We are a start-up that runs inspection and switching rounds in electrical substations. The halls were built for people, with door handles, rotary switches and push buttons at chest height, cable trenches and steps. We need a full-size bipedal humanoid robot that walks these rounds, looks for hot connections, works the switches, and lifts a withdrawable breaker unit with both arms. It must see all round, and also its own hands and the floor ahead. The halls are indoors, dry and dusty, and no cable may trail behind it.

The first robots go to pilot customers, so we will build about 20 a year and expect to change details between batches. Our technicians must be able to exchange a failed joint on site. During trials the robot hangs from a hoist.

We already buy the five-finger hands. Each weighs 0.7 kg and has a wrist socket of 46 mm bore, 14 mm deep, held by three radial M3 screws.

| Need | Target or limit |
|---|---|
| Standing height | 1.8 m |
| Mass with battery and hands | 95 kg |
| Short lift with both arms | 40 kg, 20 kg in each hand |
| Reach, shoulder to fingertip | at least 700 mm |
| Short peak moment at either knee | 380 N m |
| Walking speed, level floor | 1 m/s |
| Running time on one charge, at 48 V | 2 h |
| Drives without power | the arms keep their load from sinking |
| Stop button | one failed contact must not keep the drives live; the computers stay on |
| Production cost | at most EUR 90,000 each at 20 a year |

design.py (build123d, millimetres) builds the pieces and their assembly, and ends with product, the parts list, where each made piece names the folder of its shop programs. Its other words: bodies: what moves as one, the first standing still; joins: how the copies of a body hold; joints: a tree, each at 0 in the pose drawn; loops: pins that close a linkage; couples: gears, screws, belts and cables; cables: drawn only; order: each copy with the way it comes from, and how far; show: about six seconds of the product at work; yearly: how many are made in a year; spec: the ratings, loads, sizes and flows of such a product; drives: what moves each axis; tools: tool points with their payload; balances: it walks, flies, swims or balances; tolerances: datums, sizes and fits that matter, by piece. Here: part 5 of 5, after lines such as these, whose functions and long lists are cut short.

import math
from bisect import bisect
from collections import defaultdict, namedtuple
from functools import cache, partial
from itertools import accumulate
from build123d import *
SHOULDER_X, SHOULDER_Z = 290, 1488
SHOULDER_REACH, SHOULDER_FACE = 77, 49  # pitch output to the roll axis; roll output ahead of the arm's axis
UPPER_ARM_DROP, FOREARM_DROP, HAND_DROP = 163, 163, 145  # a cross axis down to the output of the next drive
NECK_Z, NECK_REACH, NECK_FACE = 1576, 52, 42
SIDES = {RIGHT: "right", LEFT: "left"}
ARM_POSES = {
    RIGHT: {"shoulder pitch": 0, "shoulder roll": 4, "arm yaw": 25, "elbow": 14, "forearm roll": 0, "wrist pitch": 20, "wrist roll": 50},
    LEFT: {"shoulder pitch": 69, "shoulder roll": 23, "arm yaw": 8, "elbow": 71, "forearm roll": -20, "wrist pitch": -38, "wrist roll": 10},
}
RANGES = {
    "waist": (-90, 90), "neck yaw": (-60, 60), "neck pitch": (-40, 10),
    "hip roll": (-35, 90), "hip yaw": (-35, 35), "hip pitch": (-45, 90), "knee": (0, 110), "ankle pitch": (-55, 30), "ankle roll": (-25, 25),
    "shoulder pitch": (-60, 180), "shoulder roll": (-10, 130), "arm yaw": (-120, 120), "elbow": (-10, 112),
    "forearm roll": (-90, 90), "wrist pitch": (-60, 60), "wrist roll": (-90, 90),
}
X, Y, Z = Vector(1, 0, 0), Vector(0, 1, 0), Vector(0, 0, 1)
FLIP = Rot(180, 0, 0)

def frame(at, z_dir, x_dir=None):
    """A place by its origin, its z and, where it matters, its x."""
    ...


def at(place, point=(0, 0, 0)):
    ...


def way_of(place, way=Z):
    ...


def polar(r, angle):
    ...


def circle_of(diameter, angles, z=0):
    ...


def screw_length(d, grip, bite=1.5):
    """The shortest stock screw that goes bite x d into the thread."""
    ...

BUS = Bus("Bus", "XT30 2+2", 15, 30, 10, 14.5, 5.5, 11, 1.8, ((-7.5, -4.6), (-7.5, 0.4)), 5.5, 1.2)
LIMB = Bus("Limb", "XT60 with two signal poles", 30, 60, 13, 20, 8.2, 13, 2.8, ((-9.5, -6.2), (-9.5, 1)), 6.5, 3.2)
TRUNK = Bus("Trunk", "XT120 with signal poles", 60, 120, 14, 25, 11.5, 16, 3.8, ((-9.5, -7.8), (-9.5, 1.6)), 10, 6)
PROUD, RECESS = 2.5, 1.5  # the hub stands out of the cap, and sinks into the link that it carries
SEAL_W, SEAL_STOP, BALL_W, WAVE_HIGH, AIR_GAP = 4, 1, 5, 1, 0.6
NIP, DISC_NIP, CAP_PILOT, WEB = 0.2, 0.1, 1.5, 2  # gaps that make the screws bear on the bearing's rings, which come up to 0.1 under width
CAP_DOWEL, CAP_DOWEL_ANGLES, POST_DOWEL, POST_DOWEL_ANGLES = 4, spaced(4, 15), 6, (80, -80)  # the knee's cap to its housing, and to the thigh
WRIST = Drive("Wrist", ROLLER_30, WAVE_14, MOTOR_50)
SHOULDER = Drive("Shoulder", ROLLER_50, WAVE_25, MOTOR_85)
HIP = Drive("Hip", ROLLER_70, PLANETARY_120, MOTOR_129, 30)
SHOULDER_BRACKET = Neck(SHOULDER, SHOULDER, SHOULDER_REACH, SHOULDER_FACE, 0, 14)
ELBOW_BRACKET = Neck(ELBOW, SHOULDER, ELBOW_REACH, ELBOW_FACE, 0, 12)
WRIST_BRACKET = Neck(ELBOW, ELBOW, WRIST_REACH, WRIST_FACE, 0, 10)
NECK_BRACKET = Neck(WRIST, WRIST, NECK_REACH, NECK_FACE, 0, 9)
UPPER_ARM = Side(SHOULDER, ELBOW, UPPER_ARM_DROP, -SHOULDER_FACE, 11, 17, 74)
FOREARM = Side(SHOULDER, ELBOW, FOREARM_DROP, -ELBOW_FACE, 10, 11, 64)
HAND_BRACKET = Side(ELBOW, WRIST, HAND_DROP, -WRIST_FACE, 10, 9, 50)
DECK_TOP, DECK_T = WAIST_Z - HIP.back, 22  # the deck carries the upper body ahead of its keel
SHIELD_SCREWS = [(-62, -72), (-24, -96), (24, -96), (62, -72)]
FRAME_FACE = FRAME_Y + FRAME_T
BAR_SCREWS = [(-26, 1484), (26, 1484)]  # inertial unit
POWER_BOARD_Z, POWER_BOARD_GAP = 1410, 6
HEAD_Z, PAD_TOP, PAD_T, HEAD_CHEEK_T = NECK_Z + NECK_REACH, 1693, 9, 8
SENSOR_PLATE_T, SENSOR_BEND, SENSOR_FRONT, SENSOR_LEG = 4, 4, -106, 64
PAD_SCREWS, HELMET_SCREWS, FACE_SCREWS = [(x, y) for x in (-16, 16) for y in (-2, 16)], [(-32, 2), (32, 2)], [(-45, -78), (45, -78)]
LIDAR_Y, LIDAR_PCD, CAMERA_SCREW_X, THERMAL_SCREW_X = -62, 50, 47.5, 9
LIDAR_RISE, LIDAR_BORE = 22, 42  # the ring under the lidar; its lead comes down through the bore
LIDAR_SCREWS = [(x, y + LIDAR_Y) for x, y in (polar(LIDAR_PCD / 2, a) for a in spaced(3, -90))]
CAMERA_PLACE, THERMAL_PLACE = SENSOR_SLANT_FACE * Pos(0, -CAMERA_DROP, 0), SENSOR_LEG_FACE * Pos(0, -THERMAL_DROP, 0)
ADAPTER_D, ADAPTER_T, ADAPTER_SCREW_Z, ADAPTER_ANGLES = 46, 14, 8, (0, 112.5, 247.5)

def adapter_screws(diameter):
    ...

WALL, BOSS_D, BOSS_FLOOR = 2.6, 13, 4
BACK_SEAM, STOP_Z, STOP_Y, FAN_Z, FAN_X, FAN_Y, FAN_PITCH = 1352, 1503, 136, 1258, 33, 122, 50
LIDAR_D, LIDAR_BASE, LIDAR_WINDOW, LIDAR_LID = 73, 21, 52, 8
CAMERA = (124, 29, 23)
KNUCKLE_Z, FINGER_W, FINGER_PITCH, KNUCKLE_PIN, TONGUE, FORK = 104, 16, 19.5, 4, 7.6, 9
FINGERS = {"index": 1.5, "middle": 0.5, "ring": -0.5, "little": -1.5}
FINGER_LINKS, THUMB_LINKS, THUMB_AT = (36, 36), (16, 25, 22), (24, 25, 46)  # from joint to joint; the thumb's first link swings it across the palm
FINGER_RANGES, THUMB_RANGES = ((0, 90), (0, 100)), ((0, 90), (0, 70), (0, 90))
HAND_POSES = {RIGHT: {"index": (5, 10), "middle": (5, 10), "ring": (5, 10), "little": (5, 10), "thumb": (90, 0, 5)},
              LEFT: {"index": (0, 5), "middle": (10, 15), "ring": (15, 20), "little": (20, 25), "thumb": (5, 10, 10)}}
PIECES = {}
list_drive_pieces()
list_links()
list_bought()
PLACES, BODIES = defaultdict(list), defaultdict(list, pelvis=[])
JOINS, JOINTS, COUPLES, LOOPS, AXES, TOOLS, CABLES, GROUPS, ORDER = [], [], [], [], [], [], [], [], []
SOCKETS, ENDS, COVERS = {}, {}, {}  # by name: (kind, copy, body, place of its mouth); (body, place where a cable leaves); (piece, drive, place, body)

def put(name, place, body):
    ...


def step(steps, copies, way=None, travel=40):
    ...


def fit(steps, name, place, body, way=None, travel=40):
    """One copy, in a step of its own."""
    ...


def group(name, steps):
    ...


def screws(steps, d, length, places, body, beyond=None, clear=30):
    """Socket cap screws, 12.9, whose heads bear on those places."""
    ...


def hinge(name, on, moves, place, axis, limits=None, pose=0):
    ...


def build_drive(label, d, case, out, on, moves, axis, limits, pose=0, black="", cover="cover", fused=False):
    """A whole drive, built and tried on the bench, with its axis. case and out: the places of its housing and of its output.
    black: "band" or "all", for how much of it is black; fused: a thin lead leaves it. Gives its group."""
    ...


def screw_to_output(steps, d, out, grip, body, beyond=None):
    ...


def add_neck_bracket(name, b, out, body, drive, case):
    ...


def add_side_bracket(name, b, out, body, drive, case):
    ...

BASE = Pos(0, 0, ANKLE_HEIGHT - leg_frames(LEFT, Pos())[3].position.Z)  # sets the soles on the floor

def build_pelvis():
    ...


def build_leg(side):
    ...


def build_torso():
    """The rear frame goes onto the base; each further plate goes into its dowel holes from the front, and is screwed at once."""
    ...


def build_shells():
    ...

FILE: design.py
def build_head():
    h, out, up, ahead = "head", BASE * frame((-NECK_FACE, 0, HEAD_Z), -X, Z), [0, 0, 1], [0, -1, 0]
    case = BASE * frame((-NECK_FACE, 0, HEAD_Z), -X, -Y)
    add_neck_bracket("Neck bracket", NECK_BRACKET, BASE * Pos(0, 0, NECK_Z), "neck", build_drive("neck pitch", WRIST, case, out, "neck", h, [1, 0, 0], RANGES["neck pitch"]), case)
    fit(ORDER, "Head bracket", BASE, h, [-1, 0, 0], 100)
    screw_to_output(ORDER, WRIST, out, HEAD_CHEEK_T, h)
    steps, top = [], PAD_TOP + SENSOR_PLATE_T
    fit(steps, "Sensor plate", BASE, h)
    fit(steps, "Lidar spacer", BASE * Pos(0, LIDAR_Y, top), h, up)
    lidar = BASE * Pos(0, LIDAR_Y, top + LIDAR_RISE)
    step(steps, [put("Lidar base", lidar, h), put("Lidar window", lidar, h), put("Lidar lid", lidar * Pos(0, 0, LIDAR_BASE + LIDAR_WINDOW), h)], up)
    screws(steps, 3, 30, [BASE * Pos(x, y, PAD_TOP) * FLIP for x, y in LIDAR_SCREWS], h)
    for names, place, d, x in ((("Depth camera", "Depth camera glass"), BASE * CAMERA_PLACE, 4, CAMERA_SCREW_X), (("Thermal camera",), BASE * THERMAL_PLACE, 3, THERMAL_SCREW_X)):
        step(steps, [put(name, place * Pos(0, 0, k * CAMERA[2]), h) for k, name in enumerate(names)], way_of(place))
        screws(steps, d, screw_length(d, SENSOR_PLATE_T, 1.3), [place * Pos(side * x, 0, -SENSOR_PLATE_T) * FLIP for side in SIDES], h)
    step(ORDER, group("sensors", steps), up, 120)
    screws(ORDER, 4, 10, [BASE * Pos(x, y, top) for x, y in PAD_SCREWS], h)
    fit(ORDER, "Helmet", BASE, h, [0, 1, 0], 130)
    screws(ORDER, 4, 14, [BASE * Pos(x, y, top + BOSS_FLOOR) for x, y in HELMET_SCREWS], h)
    steps = []
    JOINS.append([fit(steps, "Face shell", BASE, h), fit(steps, "Visor", BASE, h, ahead), "glue"])
    step(ORDER, group("face", steps), ahead, 90)
    screws(ORDER, 4, 8, [BASE * Pos(x, y, top + BOSS_FLOOR) for x, y in FACE_SCREWS], h)

def build_hand(side, out):
    s, body = SIDES[side], f"{SIDES[side]} hand"
    fit(ORDER, "Hand adapter", out, body, way_of(out), 15)
    screw_to_output(ORDER, WRIST, out, ADAPTER_T - 6, body)
    palm = put(f"{s.title()} palm", out, body)
    parts = [palm]
    ENDS[body] = body, out * frame((-27, 0, ADAPTER_T - 5), -X)
    for name, poses in HAND_POSES[side].items():
        if name == "thumb":
            root = out * frame((side * THUMB_AT[0], *THUMB_AT[1:]), side * Z, side * X)
            links = zip(("thumb base", "thumb", "thumb tip"), ("thumb swing", "thumb", "thumb tip"), THUMB_LINKS, THUMB_RANGES, poses)
        else:
            root = out * frame((side * FINGERS[name] * FINGER_PITCH, 0, KNUCKLE_Z), -X, Z)
            links = zip(("finger", "fingertip"), (name, f"{name} tip"), FINGER_LINKS, FINGER_RANGES, poses)
        on, carrier = body, palm
        for piece, joint, length, limits, pose in links:
            link, share = f"{s} {joint}", 0.5 if joint.endswith("tip") else 1
            parts.append(put(f"{s.title()} {piece}", root * Rot(0, 0, pose), link))
            hinge(link, on, link, root, way_of(root), limits, pose)
            AXES.append({"joint": link, "by": [carrier, parts[-1]], "rated": share, "peak": 2.4 * share, "speed": 200})
            on, carrier, root = link, parts[-1], root * Rot(0, 0, pose) * Pos(length, 0, 0) * Rot(90 * side * (piece == "thumb base"), 0, 0)
    step(ORDER, parts, way_of(out), 25)
    screws(ORDER, 3, 8, [out * p for p in adapter_screws(52)], body)
    TOOLS.append({"on": palm, "at": at(out, (0, 15, 70)), "payload_kg": 20})  # half of the 40 kg that both arms lift


def build_arm(side):
    s, pose = SIDES[side], ARM_POSES[side]

    def drive(joint, d, case, out, on, moves, axis, black=""):
        return build_drive(f"{s} {joint}", d, case, out, f"{s} {on}", f"{s} {moves}", axis, RANGES[joint], pose[joint], black, fused=joint == "wrist pitch")

    link = BASE * Pos(side * SHOULDER_X, 0, SHOULDER_Z) * Rot(-pose["shoulder pitch"], 0, 0)
    foot, case = link * frame((-side * SHOULDER_REACH, 0, 0), side * X, Y), link * frame((0, -SHOULDER_FACE, 0), -Y, Z)
    link *= Rot(0, -side * pose["shoulder roll"], 0)
    out = link * frame((0, -SHOULDER_FACE, 0), -Y, -Z)
    add_neck_bracket("Shoulder bracket", SHOULDER_BRACKET, foot, f"{s} shoulder", drive("shoulder roll", SHOULDER, case, out, "shoulder", "upper arm", way_of(link, -side * Y)), case)
    for name, bracket, body, twist, neck_name, b, bend, beyond in (("Upper arm", UPPER_ARM, "upper arm", "arm yaw", "Elbow bracket", ELBOW_BRACKET, "elbow", "forearm"),
                                                                   ("Forearm", FOREARM, "forearm", "forearm roll", "Wrist bracket", WRIST_BRACKET, "wrist pitch", "wrist")):
        link, neck = link * Pos(0, 0, -bracket.drop), neck_name.lower()
        case = link * frame((0, 0, 0), -Z, -side * X)
        link *= Rot(0, 0, -side * pose[twist])
        foot = link * frame((0, 0, 0), -Z, -side * X)
        add_side_bracket(name, bracket, out, f"{s} {body}", drive(twist, b.on, case, foot, body, neck, way_of(link, -side * Z), "band"), case)
        link *= Pos(0, 0, -b.reach)
        case = link * frame((side * b.face, 0, 0), side * X, Y)
        link *= Rot(-pose[bend], 0, 0)
        out = link * frame((side * b.face, 0, 0), side * X, -Z)
        add_neck_bracket(neck_name, b, foot, f"{s} {neck}", drive(bend, b.holds, case, out, neck, beyond, way_of(link, -X)), case)
    link *= Pos(0, 0, -HAND_DROP)
    case, flange = link * frame((0, 0, 0), -Z, -side * X), link * Rot(0, 0, -side * pose["wrist roll"]) * frame((0, 0, 0), -Z, -X)
    add_side_bracket("Hand bracket", HAND_BRACKET, out, f"{s} wrist", drive("wrist roll", WRIST, case, flange, "wrist", "hand", way_of(link, -side * Z)), case)
    build_hand(side, flange)


build_pelvis()
for side in SIDES:
    build_leg(side)
fit(ORDER, "Pelvis shield", BASE, "pelvis", [0, -1, 0], 100)
screws(ORDER, 4, 12, [BASE * Pos(x, y, DECK_TOP + BOSS_FLOOR) for x, y in SHIELD_SCREWS], "pelvis")
build_torso()
build_shells()
build_head()
for side in SIDES:
    build_arm(side)


# ---- Cables ----
for name, link, point, way in (
        ("converter lead", "torso", (0, -FRAME_FACE, POWER_BOARD_Z + 34), Y), ("inertial unit", "torso", (-20, -FRAME_FACE - 14, BAR_SCREWS[0][1] + 10), -X),
        ("stop switch", "torso", (-7, STOP_Y - 30, STOP_Z), -X), ("left fan lead", "torso", (FAN_X, FAN_Y - 7, FAN_Z + 30), Z), ("right fan lead", "torso", (-FAN_X, FAN_Y - 7, FAN_Z + 30), Z),
        ("lidar", "head", (0, LIDAR_Y, PAD_TOP + SENSOR_PLATE_T + LIDAR_RISE), -Z), ("depth camera", "head", at(CAMERA_PLACE, (0, -5, 0)), way_of(CAMERA_PLACE, -Z)), ("thermal camera", "head", at(THERMAL_PLACE, (0, 9, 0)), Y)):
    ENDS[name] = link, BASE * frame(point, way)

ARM_CHAIN = ("shoulder pitch", "shoulder roll", "arm yaw", "elbow", "forearm roll", "wrist pitch", "wrist roll")
WAYS = {  # the points that each cable passes as drawn, by the plug that it goes to
    "right hip yaw in": [(-174, 180, 1136), (-204, 137, 1161), (-195, 100, 1137), (-153, 83, 1096)],
    "right hip pitch in": [(-164, 195, 1139), (-222, 179, 1135), (-257, 111, 1060), (-263, 107, 961), (-232, 105, 880)],
    "right knee in": [(-186, 122, 893), (-130, 156, 850), (-119, 154, 757), (-165, 128, 689), (-217, 88, 668)],
    "right outer ankle crank in": [(-246, 67, 709), (-249, 79, 659), (-208, 50, 603), (-159, 12, 544), (-113, 26, 442), (-99, 7, 385)],
    "right foot sensor": [(-188, 19, 256), (-172, 22, 190), (-190, -10, 127), (-226, 1, 79), (-214, 8, 46)],
    "right shoulder pitch in": [(-113, 63, 1417), (-109, 25, 1414)],
    "right shoulder roll in": [(-127, 20, 1389), (-170, 86, 1406), (-205, 130, 1495), (-252, 86, 1578)],
    "right arm yaw in": [(-269, 81, 1573), (-219, 96, 1508), (-215, 30, 1432)],
    "right elbow in": [(-194, 25, 1401), (-201, 103, 1357), (-269, 123, 1290)],
    "right forearm roll in": [(-261, 119, 1214), (-218, 85, 1181)],
    "right wrist pitch in": [(-229, 83, 1170), (-266, 103, 1086), (-281, 59, 1031)],
    "right wrist roll in": [(-262, 52, 975), (-223, 22, 945)],
    "right hand": [(-219, -65, 972), (-219, -41, 935), (-228, -48, 888)],
    "left hip yaw in": [(114, 177, 1127), (151, 139, 1162), (163, 103, 1137), (130, 82, 1094)],
    "left hip pitch in": [(160, 205, 1136), (218, 199, 1132), (255, 122, 1065), (262, 114, 986), (228, 106, 925)],
    "left knee in": [(215, 128, 884), (272, 180, 850), (278, 168, 754), (243, 104, 709)],
    "left outer ankle crank in": [(228, 66, 654), (198, 53, 602), (157, 6, 543), (111, 26, 433), (100, 9, 365)],
    "left foot sensor": [(189, 17, 239), (174, 21, 180), (188, -7, 125), (224, -1, 81), (215, 8, 47)],
    "left shoulder pitch in": [(112, 64, 1420), (99, 11, 1407)],
    "left shoulder roll in": [(121, 33, 1375), (181, 104, 1359), (270, 131, 1442)],
    "left arm yaw in": [(242, 103, 1453), (202, 54, 1427), (210, -14, 1427), (238, -69, 1454)],
    "left elbow in": [(222, -101, 1407), (240, -133, 1325), (316, -173, 1302)],
    "left forearm roll in": [(309, -207, 1305), (278, -251, 1337)],
    "left wrist pitch in": [(291, -308, 1416), (282, -385, 1428), (319, -427, 1491)],
    "left wrist roll in": [(307, -438, 1517), (283, -440, 1570), (308, -417, 1614)],
    "left hand": [(333, -448, 1543), (402, -476, 1535), (455, -488, 1590)],
    "stop": [(-38, 132, 1475)],
    "inertial port": [(-56, -87, 1483), (-81, -79, 1460), (-99, -65, 1423), (-111, -48, 1369)],
    "vision link": [(-87, -32, 1363), (-34, -41, 1384), (27, -48, 1384), (86, -47, 1364)],
    "lidar port": [(-8, -50, 1631), (-7, -41, 1569), (13, -45, 1542), (75, -59, 1513), (63, -60, 1441), (45, -9, 1396), (99, 10, 1360)],
    "depth port": [(-10, -62, 1664), (-29, -38, 1615), (-27, -34, 1565), (-6, -45, 1541), (58, -63, 1527), (69, -56, 1454), (67, -25, 1398), (104, -11, 1353)],
    "thermal port": [(1, -73, 1620), (1, -48, 1601), (0, -45, 1547), (49, -34, 1530), (73, -37, 1499), (38, -47, 1437), (39, -42, 1394), (99, -28, 1360)],
    "neck pitch in": [(57, 17, 1501), (48, -8, 1537), (39, -17, 1558), (24, -34, 1585), (15, -72, 1596), (35, -86, 1604), (48, -60, 1601)],
    "right hip roll in": [(-40, 96, 1238), (-40, 96, 1223), (-40, 96, 1210), (-41, 99, 1159), (-31, 153, 1116), (-35, 245, 1138), (-89, 246, 1179), (-125, 199, 1156)],
    "left hip roll in": [(40, 96, 1238), (40, 96, 1223), (40, 96, 1210), (39, 100, 1161), (42, 150, 1122), (71, 241, 1146), (129, 242, 1175), (165, 197, 1146)],
    "waist in": [(0, 96, 1238), (0, 96, 1223), (0, 96, 1210), (5, 95, 1170), (2, 139, 1138), (12, 203, 1169), (64, 187, 1183), (81, 131, 1139), (58, 95, 1079)],
    "battery": [(0, -16, 1396), (0, 6, 1413)],
}


def cable(d, start, end):
    (a, leaves), (b, arrives), way = ENDS[start], ENDS[end], WAYS.get(end, ())
    points = [leaves.position, *map(Vector, way), arrives.position]
    between = [[a if 2 * k <= len(way) + 1 else b, list(way[k - 1]), [round(v, 4) for v in ((q - p).normalized() + (r - q).normalized()).normalized()]]
               for k, (p, q, r) in enumerate(zip(points, points[1:], points[2:]), 1)]
    CABLES.append({"d": d, "finish": "black rubber", "through": [[a, at(leaves), way_of(leaves)], *between, [b, at(arrives), way_of(arrives, -Z)]]})


def chain(d, start, drives, last=None):
    """From an outlet or a branch from drive to drive, and on to a hand or a foot."""
    for start, end in zip([start] + [f"{name} out" for name in drives], [f"{name} in" for name in drives] + [last]):
        if end:
            cable(4 if end is last else min(d, BUS.cable) if SOCKETS[end][0] == BUS.name else d, start, end)


for s in SIDES.values():
    chain(TRUNK.cable, f"{s} leg", [f"{s} hip roll", f"{s} hip pitch", f"{s} knee"])
    chain(LIMB.cable, f"{s} hip roll branch", [f"{s} hip yaw"])
    chain(LIMB.cable, f"{s} knee branch", [f"{s} outer ankle crank", f"{s} inner ankle crank"], f"{s} foot sensor")
    chain(LIMB.cable, f"{s} arm", [f"{s} {name}" for name in ARM_CHAIN], f"{s} hand")
chain(LIMB.cable, "waist", ["waist"])
chain(4, "neck", ["neck yaw", "neck pitch"])
for run in ((14, "pack", "battery"), (5, "converter lead", "converter"), (3, "stop switch", "stop"),
            (2.5, "left fan lead", "left fan"), (2.5, "right fan lead", "right fan"), (4, "motion supply", "motion power"), (4, "vision supply", "vision power"), (5, "buses", "motion buses"),
            (3, "inertial unit", "inertial port"), (4, "motion link", "vision link"), (4, "lidar", "lidar port"), (3.5, "depth camera", "depth port"), (3, "thermal camera", "thermal port")):
    cable(*run)


SHOW = [
    {"move": {"left shoulder pitch": 8, "left elbow": -24, "left wrist pitch": 16, "neck yaw": 15, "neck pitch": -12,
              "left middle": 65, "left middle tip": 60, "left ring": 60, "left ring tip": 55, "left little": 55, "left little tip": 50}, "seconds": 1},
    {"move": {"left shoulder pitch": -12, "left elbow": 15, "left forearm roll": 45, "left wrist pitch": 5, "left wrist roll": 50,
              "left index": 55, "left index tip": 45, "left middle": 30, "left middle tip": 25, "left thumb swing": 85, "left thumb": 45, "left thumb tip": 10,
              "right shoulder pitch": 35, "right shoulder roll": 14, "right elbow": 70, "right wrist pitch": -20}, "seconds": 1.2},
    {"move": {"waist": -35, "neck yaw": -40, "neck pitch": 5, "left shoulder roll": 20, "left arm yaw": 25, "right shoulder pitch": 60, "right arm yaw": -30, "right forearm roll": 60, "right wrist roll": -50,
              **{f"right {name}{part}": 40 for name in FINGERS for part in ("", " tip")}, "right thumb swing": -15, "right thumb": 30, "right thumb tip": 25}, "seconds": 1.3},
    {"move": {"waist": 0, "neck yaw": 0, "neck pitch": 0, "left hip pitch": 45, "left knee": 70, "left hip roll": 8, "left hip yaw": 15, "left outer ankle crank": -20, "left inner ankle crank": -8}, "seconds": 1.1},
    {"move": {"left hip pitch": 0, "left knee": 0, "left hip roll": 0, "left hip yaw": 0, "left outer ankle crank": 0, "left inner ankle crank": 0}, "seconds": 0.7},
    {"move": {"right hip pitch": 35, "right knee": 60, "right hip roll": 6, "right hip yaw": 10, "right outer ankle crank": -12, "right inner ankle crank": -20}, "seconds": 0.9},
]


def true_dowel_holes(face, way, seat, seat_depth):
    """The holes for the knee cap's dowels are reamed from a probed seat, and stand true to it. face: the depth of their mouths; way: that they run along z."""
    holes = [{"at": at(p), "position": 0.02} for p in circle_of(HIP.cap_pcd, CAP_DOWEL_ANGLES, way * CAP_DOWEL / 2 - face)]
    return {"general": "ISO 2768-mK", "datums": [[*polar(HIP.cap_pcd / 2, 45), -face], [seat / 2, 0, -seat_depth]], "features": holes}


TOLERANCES = {"Knee drive cap": true_dowel_holes(HIP.bearing, 1, HIP.roller.seal, (PROUD + HIP.bearing - SEAL_STOP) / 2),
              "Hip drive gear housing": true_dowel_holes(HIP.bearing + NIP, -1, HIP.tube, HIP.bearing + CAP_PILOT / 2 + NIP)}


def copies(name):
    piece = PIECES[name][0]()
    return [place * piece for place in PLACES[name]]


if __name__ == "__main__":
    assembly = Compound(children=[
        *copies("Pelvis deck"),  # Pelvis deck
        *copies("Hip drive gear housing"),  # Hip drive gear housing
        *copies("Crossed roller 70 outer ring"),  # Crossed roller 70 outer ring
        *copies("Crossed roller 70 inner ring"),  # Crossed roller 70 inner ring
        *copies("Hip drive hub"),  # Hip drive hub
        *copies("Hip drive cap"),  # Hip drive cap
        *copies("Screw M4x10"),  # Screw M4x10
        *copies("Lip seal 80"),  # Lip seal 80
        *copies("Dowel 6"),  # Dowel 6
        *copies("Hip drive ring gear"),  # Hip drive ring gear
        *copies("Screw M4x12"),  # Screw M4x12
        *copies("Hip drive planet carrier"),  # Hip drive planet carrier
        *copies("Screw M6x18"),  # Screw M6x18
        *copies("Motor 129 shaft"),  # Motor 129 shaft
        *copies("Encoder rod bush"),  # Encoder rod bush
        *copies("Rotor key"),  # Rotor key
        *copies("Motor 129 rotor hub"),  # Motor 129 rotor hub
        *copies("Motor 129 rotor"),  # Motor 129 rotor
        *copies("Hip drive motor housing"),  # Hip drive motor housing
        *copies("Wave washer 24"),  # Wave washer 24
        *copies("Bearing 6802 outer ring"),  # Bearing 6802 outer ring
        *copies("Bearing 6802 inner ring"),  # Bearing 6802 inner ring
        *copies("Motor 129 brake body"),  # Motor 129 brake body
        *copies("Motor 129 brake disc"),  # Motor 129 brake disc
        *copies("Screw M2.5x8"),  # Screw M2.5x8
        *copies("Motor 129 stator stack"),  # Motor 129 stator stack
        *copies("Motor 129 windings"),  # Motor 129 windings
        *copies("Motor 129 end shield"),  # Motor 129 end shield
        *copies("Bearing spacer 15"),  # Bearing spacer 15
        *copies("Hip drive sun gear"),  # Hip drive sun gear
        *copies("Motor 129 encoder ring"),  # Motor 129 encoder ring
        *copies("Motor 129 gap pad"),  # Motor 129 gap pad
        *copies("Hip drive encoder rod"),  # Hip drive encoder rod
        *copies("Output encoder magnet"),  # Output encoder magnet
        *copies("Motor 129 driver board"),  # Motor 129 driver board
        *copies("Trunk socket"),  # Trunk socket
        *copies("Limb socket"),  # Limb socket
        *copies("Board standoff"),  # Board standoff
        *copies("Screw M5x30"),  # Screw M5x30
        *copies("Trunk plug"),  # Trunk plug
        *copies("Trunk terminator"),  # Trunk terminator
        *copies("Limb blind plug"),  # Limb blind plug
        *copies("Motor 129 cover"),  # Motor 129 cover
        *copies("Screw M2.5x5"),  # Screw M2.5x5
        *copies("Pelvis beam"),  # Pelvis beam
        *copies("Screw M6x25"),  # Screw M6x25
        *copies("Pelvis shield"),  # Pelvis shield
        *copies("Hip drive black gear housing"),  # Hip drive black gear housing
        *copies("Hip drive black cap"),  # Hip drive black cap
        *copies("Hip drive black motor housing"),  # Hip drive black motor housing
        *copies("Screw M5x25"),  # Screw M5x25
        *copies("Limb plug"),  # Limb plug
        *copies("Hip roll bracket"),  # Hip roll bracket
        *copies("Screw M6x40"),  # Screw M6x40
        *copies("Yaw drive black gear housing"),  # Yaw drive black gear housing
        *copies("Crossed roller 50 outer ring"),  # Crossed roller 50 outer ring
        *copies("Crossed roller 50 inner ring"),  # Crossed roller 50 inner ring
        *copies("Yaw drive hub"),  # Yaw drive hub
        *copies("Yaw drive black cap"),  # Yaw drive black cap
        *copies("Screw M3x8"),  # Screw M3x8
        *copies("Lip seal 60"),  # Lip seal 60
        *copies("Dowel 5"),  # Dowel 5
        *copies("Yaw drive ring gear"),  # Yaw drive ring gear
        *copies("Yaw drive planet carrier"),  # Yaw drive planet carrier
        *copies("Screw M5x18"),  # Screw M5x18
        *copies("Motor 85 shaft"),  # Motor 85 shaft
        *copies("Motor 85 rotor hub"),  # Motor 85 rotor hub
        *copies("Motor 85 rotor"),  # Motor 85 rotor
        *copies("Yaw drive black motor housing"),  # Yaw drive black motor housing
        *copies("Wave washer 21"),  # Wave washer 21
        *copies("Bearing 6801 outer ring"),  # Bearing 6801 outer ring
        *copies("Bearing 6801 inner ring"),  # Bearing 6801 inner ring
        *copies("Motor 85 brake body"),  # Motor 85 brake body
        *copies("Motor 85 brake disc"),  # Motor 85 brake disc
        *copies("Motor 85 stator stack"),  # Motor 85 stator stack
        *copies("Motor 85 windings"),  # Motor 85 windings
        *copies("Motor 85 end shield"),  # Motor 85 end shield
        *copies("Bearing spacer 12"),  # Bearing spacer 12
        *copies("Yaw drive sun gear"),  # Yaw drive sun gear
        *copies("Motor 85 encoder ring"),  # Motor 85 encoder ring
        *copies("Motor 85 gap pad"),  # Motor 85 gap pad
        *copies("Screw M5x10"),  # Screw M5x10
        *copies("Yaw drive encoder rod"),  # Yaw drive encoder rod
        *copies("Motor 85 driver board"),  # Motor 85 driver board
        *copies("Motor 85 cover"),  # Motor 85 cover
        *copies("Right hip bracket"),  # Right hip bracket
        *copies("Screw M5x45"),  # Screw M5x45
        *copies("Motor 129 grey cover"),  # Motor 129 grey cover
        *copies("Right shin"),  # Right shin
        *copies("Knee bush"),  # Knee bush
        *copies("Ankle pitch bush"),  # Ankle pitch bush
        *copies("Ankle drive gear housing"),  # Ankle drive gear housing
        *copies("Crossed roller 40 outer ring"),  # Crossed roller 40 outer ring
        *copies("Crossed roller 40 inner ring"),  # Crossed roller 40 inner ring
        *copies("Ankle drive hub"),  # Ankle drive hub
        *copies("Ankle drive cap"),  # Ankle drive cap
        *copies("Lip seal 48"),  # Lip seal 48
        *copies("Dowel 4"),  # Dowel 4
        *copies("Ankle drive ring gear"),  # Ankle drive ring gear
        *copies("Screw M3x10"),  # Screw M3x10
        *copies("Ankle drive planet carrier"),  # Ankle drive planet carrier
        *copies("Screw M5x16"),  # Screw M5x16
        *copies("Motor 70x18 shaft"),  # Motor 70x18 shaft
        *copies("Motor 70x18 rotor hub"),  # Motor 70x18 rotor hub
        *copies("Motor 70x18 rotor"),  # Motor 70x18 rotor
        *copies("Ankle drive motor housing"),  # Ankle drive motor housing
        *copies("Wave washer 19"),  # Wave washer 19
        *copies("Bearing 6800 outer ring"),  # Bearing 6800 outer ring
        *copies("Bearing 6800 inner ring"),  # Bearing 6800 inner ring
        *copies("Motor 70x18 brake body"),  # Motor 70x18 brake body
        *copies("Motor 70x18 brake disc"),  # Motor 70x18 brake disc
        *copies("Motor 70x18 stator stack"),  # Motor 70x18 stator stack
        *copies("Motor 70x18 windings"),  # Motor 70x18 windings
        *copies("Motor 70 end shield"),  # Motor 70 end shield
        *copies("Bearing spacer 10"),  # Bearing spacer 10
        *copies("Ankle drive sun gear"),  # Ankle drive sun gear
        *copies("Motor 70 encoder ring"),  # Motor 70 encoder ring
        *copies("Motor 70 gap pad"),  # Motor 70 gap pad
        *copies("Screw M4x8"),  # Screw M4x8
        *copies("Ankle drive encoder rod"),  # Ankle drive encoder rod
        *copies("Motor 70 driver board"),  # Motor 70 driver board
        *copies("Screw M4x25"),  # Screw M4x25
        *copies("Motor 70 cover"),  # Motor 70 cover
        *copies("Ankle crank"),  # Ankle crank
        *copies("Motor 70 fused driver board"),  # Motor 70 fused driver board
        *copies("Bus socket"),  # Bus socket
        *copies("Bus plug"),  # Bus plug
        *copies("Motor 70 fused slate cover"),  # Motor 70 fused slate cover
        *copies("Ankle cross"),  # Ankle cross
        *copies("Ankle pitch pin"),  # Ankle pitch pin
        *copies("Foot yoke"),  # Foot yoke
        *copies("Foot sensor"),  # Foot sensor
        *copies("Screw M5x12"),  # Screw M5x12
        *copies("Foot plate"),  # Foot plate
        *copies("Sole"),  # Sole
        *copies("Ankle roll bush"),  # Ankle roll bush
        *copies("Heel shaft"),  # Heel shaft
        *copies("Ankle roll pin"),  # Ankle roll pin
        *copies("Knee rod"),  # Knee rod
        *copies("Knee rod bush"),  # Knee rod bush
        *copies("Lever pin"),  # Lever pin
        *copies("Screw M8x16"),  # Screw M8x16
        *copies("Right thigh plate"),  # Right thigh plate
        *copies("Screw M6x30"),  # Screw M6x30
        *copies("Knee pin"),  # Knee pin
        *copies("Right knee cheek"),  # Right knee cheek
        *copies("Screw M8x20"),  # Screw M8x20
        *copies("Knee washer"),  # Knee washer
        *copies("Screw M8x14"),  # Screw M8x14
        *copies("Knee drive cap"),  # Knee drive cap
        *copies("Knee crank"),  # Knee crank
        *copies("Crank pin race"),  # Crank pin race
        *copies("Screw M5x35"),  # Screw M5x35
        *copies("Screw M8x12"),  # Screw M8x12
        *copies("Knee bearing plate"),  # Knee bearing plate
        *copies("Journal bush"),  # Journal bush
        *copies("Long ankle rod"),  # Long ankle rod
        *copies("Lock nut"),  # Lock nut
        *copies("Rod end eye"),  # Rod end eye
        *copies("Rod end ball"),  # Rod end ball
        *copies("Rod end washer"),  # Rod end washer
        *copies("Screw M6x14"),  # Screw M6x14
        *copies("Short ankle rod"),  # Short ankle rod
        *copies("Right thigh cover"),  # Right thigh cover
        *copies("Trunk blind plug"),  # Trunk blind plug
        *copies("Knee cover"),  # Knee cover
        *copies("Shin cover"),  # Shin cover
        *copies("Left hip bracket"),  # Left hip bracket
        *copies("Left shin"),  # Left shin
        *copies("Left thigh plate"),  # Left thigh plate
        *copies("Left knee cheek"),  # Left knee cheek
        *copies("Left thigh cover"),  # Left thigh cover
        *copies("Torso base"),  # Torso base
        *copies("Rear frame"),  # Rear frame
        *copies("Right flank"),  # Right flank
        *copies("Motion computer"),  # Motion computer
        *copies("Signal plug"),  # Signal plug
        *copies("Left flank"),  # Left flank
        *copies("Vision computer"),  # Vision computer
        *copies("Shoulder mount"),  # Shoulder mount
        *copies("Shoulder drive gear housing"),  # Shoulder drive gear housing
        *copies("Shoulder drive hub"),  # Shoulder drive hub
        *copies("Shoulder drive cap"),  # Shoulder drive cap
        *copies("Shoulder drive clamp disc"),  # Shoulder drive clamp disc
        *copies("Shoulder drive flexspline"),  # Shoulder drive flexspline
        *copies("Shoulder drive washer ring"),  # Shoulder drive washer ring
        *copies("Screw M6x22"),  # Screw M6x22
        *copies("Shoulder drive circular spline"),  # Shoulder drive circular spline
        *copies("Screw M4x16"),  # Screw M4x16
        *copies("Shoulder drive motor housing"),  # Shoulder drive motor housing
        *copies("Shoulder drive wave generator"),  # Shoulder drive wave generator
        *copies("Shoulder drive encoder rod"),  # Shoulder drive encoder rod
        *copies("Neck deck"),  # Neck deck
        *copies("Wrist drive black gear housing"),  # Wrist drive black gear housing
        *copies("Crossed roller 30 outer ring"),  # Crossed roller 30 outer ring
        *copies("Crossed roller 30 inner ring"),  # Crossed roller 30 inner ring
        *copies("Wrist drive hub"),  # Wrist drive hub
        *copies("Wrist drive black cap"),  # Wrist drive black cap
        *copies("Lip seal 38"),  # Lip seal 38
        *copies("Dowel 3"),  # Dowel 3
        *copies("Wrist drive clamp disc"),  # Wrist drive clamp disc
        *copies("Wrist drive flexspline"),  # Wrist drive flexspline
        *copies("Wrist drive washer ring"),  # Wrist drive washer ring
        *copies("Screw M4x14"),  # Screw M4x14
        *copies("Wrist drive circular spline"),  # Wrist drive circular spline
        *copies("Motor 50 shaft"),  # Motor 50 shaft
        *copies("Motor 50 rotor hub"),  # Motor 50 rotor hub
        *copies("Motor 50 rotor"),  # Motor 50 rotor
        *copies("Wrist drive motor housing"),  # Wrist drive motor housing
        *copies("Wave washer 16"),  # Wave washer 16
        *copies("Bearing 688 outer ring"),  # Bearing 688 outer ring
        *copies("Bearing 688 inner ring"),  # Bearing 688 inner ring
        *copies("Motor 50 stator stack"),  # Motor 50 stator stack
        *copies("Motor 50 windings"),  # Motor 50 windings
        *copies("Motor 50 end shield"),  # Motor 50 end shield
        *copies("Bearing spacer 8"),  # Bearing spacer 8
        *copies("Wrist drive wave generator"),  # Wrist drive wave generator
        *copies("Motor 50 encoder ring"),  # Motor 50 encoder ring
        *copies("Wrist drive encoder rod"),  # Wrist drive encoder rod
        *copies("Motor 50 driver board"),  # Motor 50 driver board
        *copies("Screw M3x22"),  # Screw M3x22
        *copies("Motor 50 cover"),  # Motor 50 cover
        *copies("Front frame"),  # Front frame
        *copies("Board spacer"),  # Board spacer
        *copies("Power board"),  # Power board
        *copies("Contactor"),  # Contactor
        *copies("Main socket"),  # Main socket
        *copies("Main plug"),  # Main plug
        *copies("Signal socket"),  # Signal socket
        *copies("Converter"),  # Converter
        *copies("Inertial unit"),  # Inertial unit
        *copies("Battery"),  # Battery
        *copies("Back shell"),  # Back shell
        *copies("Stop button body"),  # Stop button body
        *copies("Stop button head"),  # Stop button head
        *copies("Stop button nut"),  # Stop button nut
        *copies("Fan cowl"),  # Fan cowl
        *copies("Loom grommet"),  # Loom grommet
        *copies("Waist grommet"),  # Waist grommet
        *copies("Fan insert"),  # Fan insert
        *copies("Fan"),  # Fan
        *copies("Screw M3x20"),  # Screw M3x20
        *copies("Belly shell"),  # Belly shell
        *copies("Left chest shell"),  # Left chest shell
        *copies("Right chest shell"),  # Right chest shell
        *copies("Shoulder yoke"),  # Shoulder yoke
        *copies("Lifting eye"),  # Lifting eye
        *copies("Wrist drive gear housing"),  # Wrist drive gear housing
        *copies("Wrist drive cap"),  # Wrist drive cap
        *copies("Neck bracket"),  # Neck bracket
        *copies("Screw M3x16"),  # Screw M3x16
        *copies("Bus terminator"),  # Bus terminator
        *copies("Head bracket"),  # Head bracket
        *copies("Screw M3x12"),  # Screw M3x12
        *copies("Sensor plate"),  # Sensor plate
        *copies("Lidar spacer"),  # Lidar spacer
        *copies("Screw M3x30"),  # Screw M3x30
        *copies("Lidar base"),  # Lidar base
        *copies("Lidar window"),  # Lidar window
        *copies("Lidar lid"),  # Lidar lid
        *copies("Depth camera"),  # Depth camera
        *copies("Depth camera glass"),  # Depth camera glass
        *copies("Thermal camera"),  # Thermal camera
        *copies("Helmet"),  # Helmet
        *copies("Face shell"),  # Face shell
        *copies("Visor"),  # Visor
        *copies("Shoulder bracket"),  # Shoulder bracket
        *copies("Screw M5x20"),  # Screw M5x20
        *copies("Elbow drive black gear housing"),  # Elbow drive black gear housing
        *copies("Elbow drive hub"),  # Elbow drive hub
        *copies("Elbow drive black cap"),  # Elbow drive black cap
        *copies("Elbow drive clamp disc"),  # Elbow drive clamp disc
        *copies("Elbow drive flexspline"),  # Elbow drive flexspline
        *copies("Elbow drive washer ring"),  # Elbow drive washer ring
        *copies("Elbow drive circular spline"),  # Elbow drive circular spline
        *copies("Motor 70 shaft"),  # Motor 70 shaft
        *copies("Motor 70 rotor hub"),  # Motor 70 rotor hub
        *copies("Motor 70 rotor"),  # Motor 70 rotor
        *copies("Elbow drive motor housing"),  # Elbow drive motor housing
        *copies("Motor 70 brake body"),  # Motor 70 brake body
        *copies("Motor 70 brake disc"),  # Motor 70 brake disc
        *copies("Motor 70 stator stack"),  # Motor 70 stator stack
        *copies("Motor 70 windings"),  # Motor 70 windings
        *copies("Elbow drive wave generator"),  # Elbow drive wave generator
        *copies("Elbow drive encoder rod"),  # Elbow drive encoder rod
        *copies("Upper arm"),  # Upper arm
        *copies("Screw M4x30"),  # Screw M4x30
        *copies("Elbow bracket"),  # Elbow bracket
        *copies("Screw M5x22"),  # Screw M5x22
        *copies("Forearm"),  # Forearm
        *copies("Screw M4x22"),  # Screw M4x22
        *copies("Elbow drive gear housing"),  # Elbow drive gear housing
        *copies("Elbow drive cap"),  # Elbow drive cap
        *copies("Wrist bracket"),  # Wrist bracket
        *copies("Motor 70 fused cover"),  # Motor 70 fused cover
        *copies("Hand bracket"),  # Hand bracket
        *copies("Hand adapter"),  # Hand adapter
        *copies("Right palm"),  # Right palm
        *copies("Right finger"),  # Right finger
        *copies("Right fingertip"),  # Right fingertip
        *copies("Right thumb base"),  # Right thumb base
        *copies("Right thumb"),  # Right thumb
        *copies("Right thumb tip"),  # Right thumb tip
        *copies("Left palm"),  # Left palm
        *copies("Left finger"),  # Left finger
        *copies("Left fingertip"),  # Left fingertip
        *copies("Left thumb base"),  # Left thumb base
        *copies("Left thumb"),  # Left thumb
        *copies("Left thumb tip"),  # Left thumb tip
    ])

product = {
    "name": "Substation humanoid robot",
    "yearly": 20,
    "pieces": {name: PIECES[name][1] for name in PLACES},
    "bodies": BODIES,
    "joins": JOINS,
    "joints": JOINTS,
    "loops": LOOPS,
    "couples": COUPLES,
    "drives": AXES,
    "tools": TOOLS,
    "balances": True,
    "tolerances": TOLERANCES,
    # Supply. Pack: 48 V 22 Ah, 100 A, 200 A peak, with its own protection and main fuse; its switch and charging socket lie under the fan cowl -> plug -> 2 x 16 mm2 lead -> power board.
    #   48 V drive rail, behind two contactors in series (100 A, 200 A peak), on 58 V fuses: each leg 60 A, each arm and the waist 30 A, neck 5 A.
    #   Switching on: the board's controller closes the first contactor without current, charges the rail's 3.1 mF through 4.7 ohm (12 A, 15 ms), and closes the second
    #   once the rail is within 3 V of the pack (50 A at most). It reads both mirror contacts, and doesn't switch on again if one contactor has stayed closed.
    #   12 V rail: converter 48 V to 12 V 15 A, ahead of the contactors: vision computer 6.3 A, motion computer 4 A, two fans 1 A (fuses), one lead each.
    #   Stop button: each of its two contacts lies in series with one contactor's 48 V coil, in one 3 mm lead, and the second also feeds the precharge's gate;
    #   pressed, either cuts all drives, and the brakes close (neck and wrist roll have none). The controller reports both channels on the waist's bus.
    # Each cable has two ETFE cores for 48 V and a CAN pair, and runs from drive to drive; a foot's force sensor, a hand or a terminator plug ends its bus.
    #   Leg: a trunk of 8 mm2 (plugs 60 A, 120 A peak) to hip roll, hip pitch and knee; branches of 2.5 mm2 (plugs 30 A, 60 A peak), each behind a 30 A fuse
    #   on the driver that it leaves, from hip roll to hip yaw and from the knee to the ankles. Arms and waist: 2.5 mm2. Neck: 0.75 mm2 (plugs 15 A).
    #   Wrist roll with the hand (4 A), and each foot's sensor: leads of 0.75 mm2 or more (plugs 15 A), behind a 6.3 A fuse on the wrist pitch and the inner ankle driver.
    #   The supply carries power, not the motors' phase current: hip pitch and knee at rated torque and full speed draw 54 A, one of them at its peak and full speed 110 A.
    #   The motion computer shares out the torque so that a leg stays under 120 A, an arm or a branch under 60 A, and the pack under 200 A.
    #   Motors (3.4, 7.2, 10, 11 and 29 A rated; 9.5, 20, 28, 31 and 107 A peak): three soldered leads each to the half bridges of the driver board in the same drive,
    #   which gives its heat to the housing through a gap pad, and lowers the current as its thermistor warms.
    #   Brakes (48 V 5 W): a twin lead to a switch on that board. Encoders: two sensors on its underside read the rotor's code disc and, on the axis, the output's magnet.
    #   The six CAN pairs meet on the power board, and go to the motion computer in one 5 mm lead; the inertial unit has a 3 mm lead to it.
    #   Lidar (Ethernet, 12 V), depth camera and thermal camera (USB): one lead each to the vision computer, which has a 4 mm link to the motion computer.
    "cables": CABLES,
    "order": GROUPS + ORDER,
    "show": SHOW,
    "spec": {"grams": 95000, "size": [None, None, 1800], "volts": 48, "run_hours": 2,
             "loads": [{"on": tool["on"], "at": tool["at"], "newtons": 200, "way": [0, 0, -1]} for tool in TOOLS] + [{"joint": f"{s} knee", "newton_metres": 380} for s in SIDES.values()]},
}
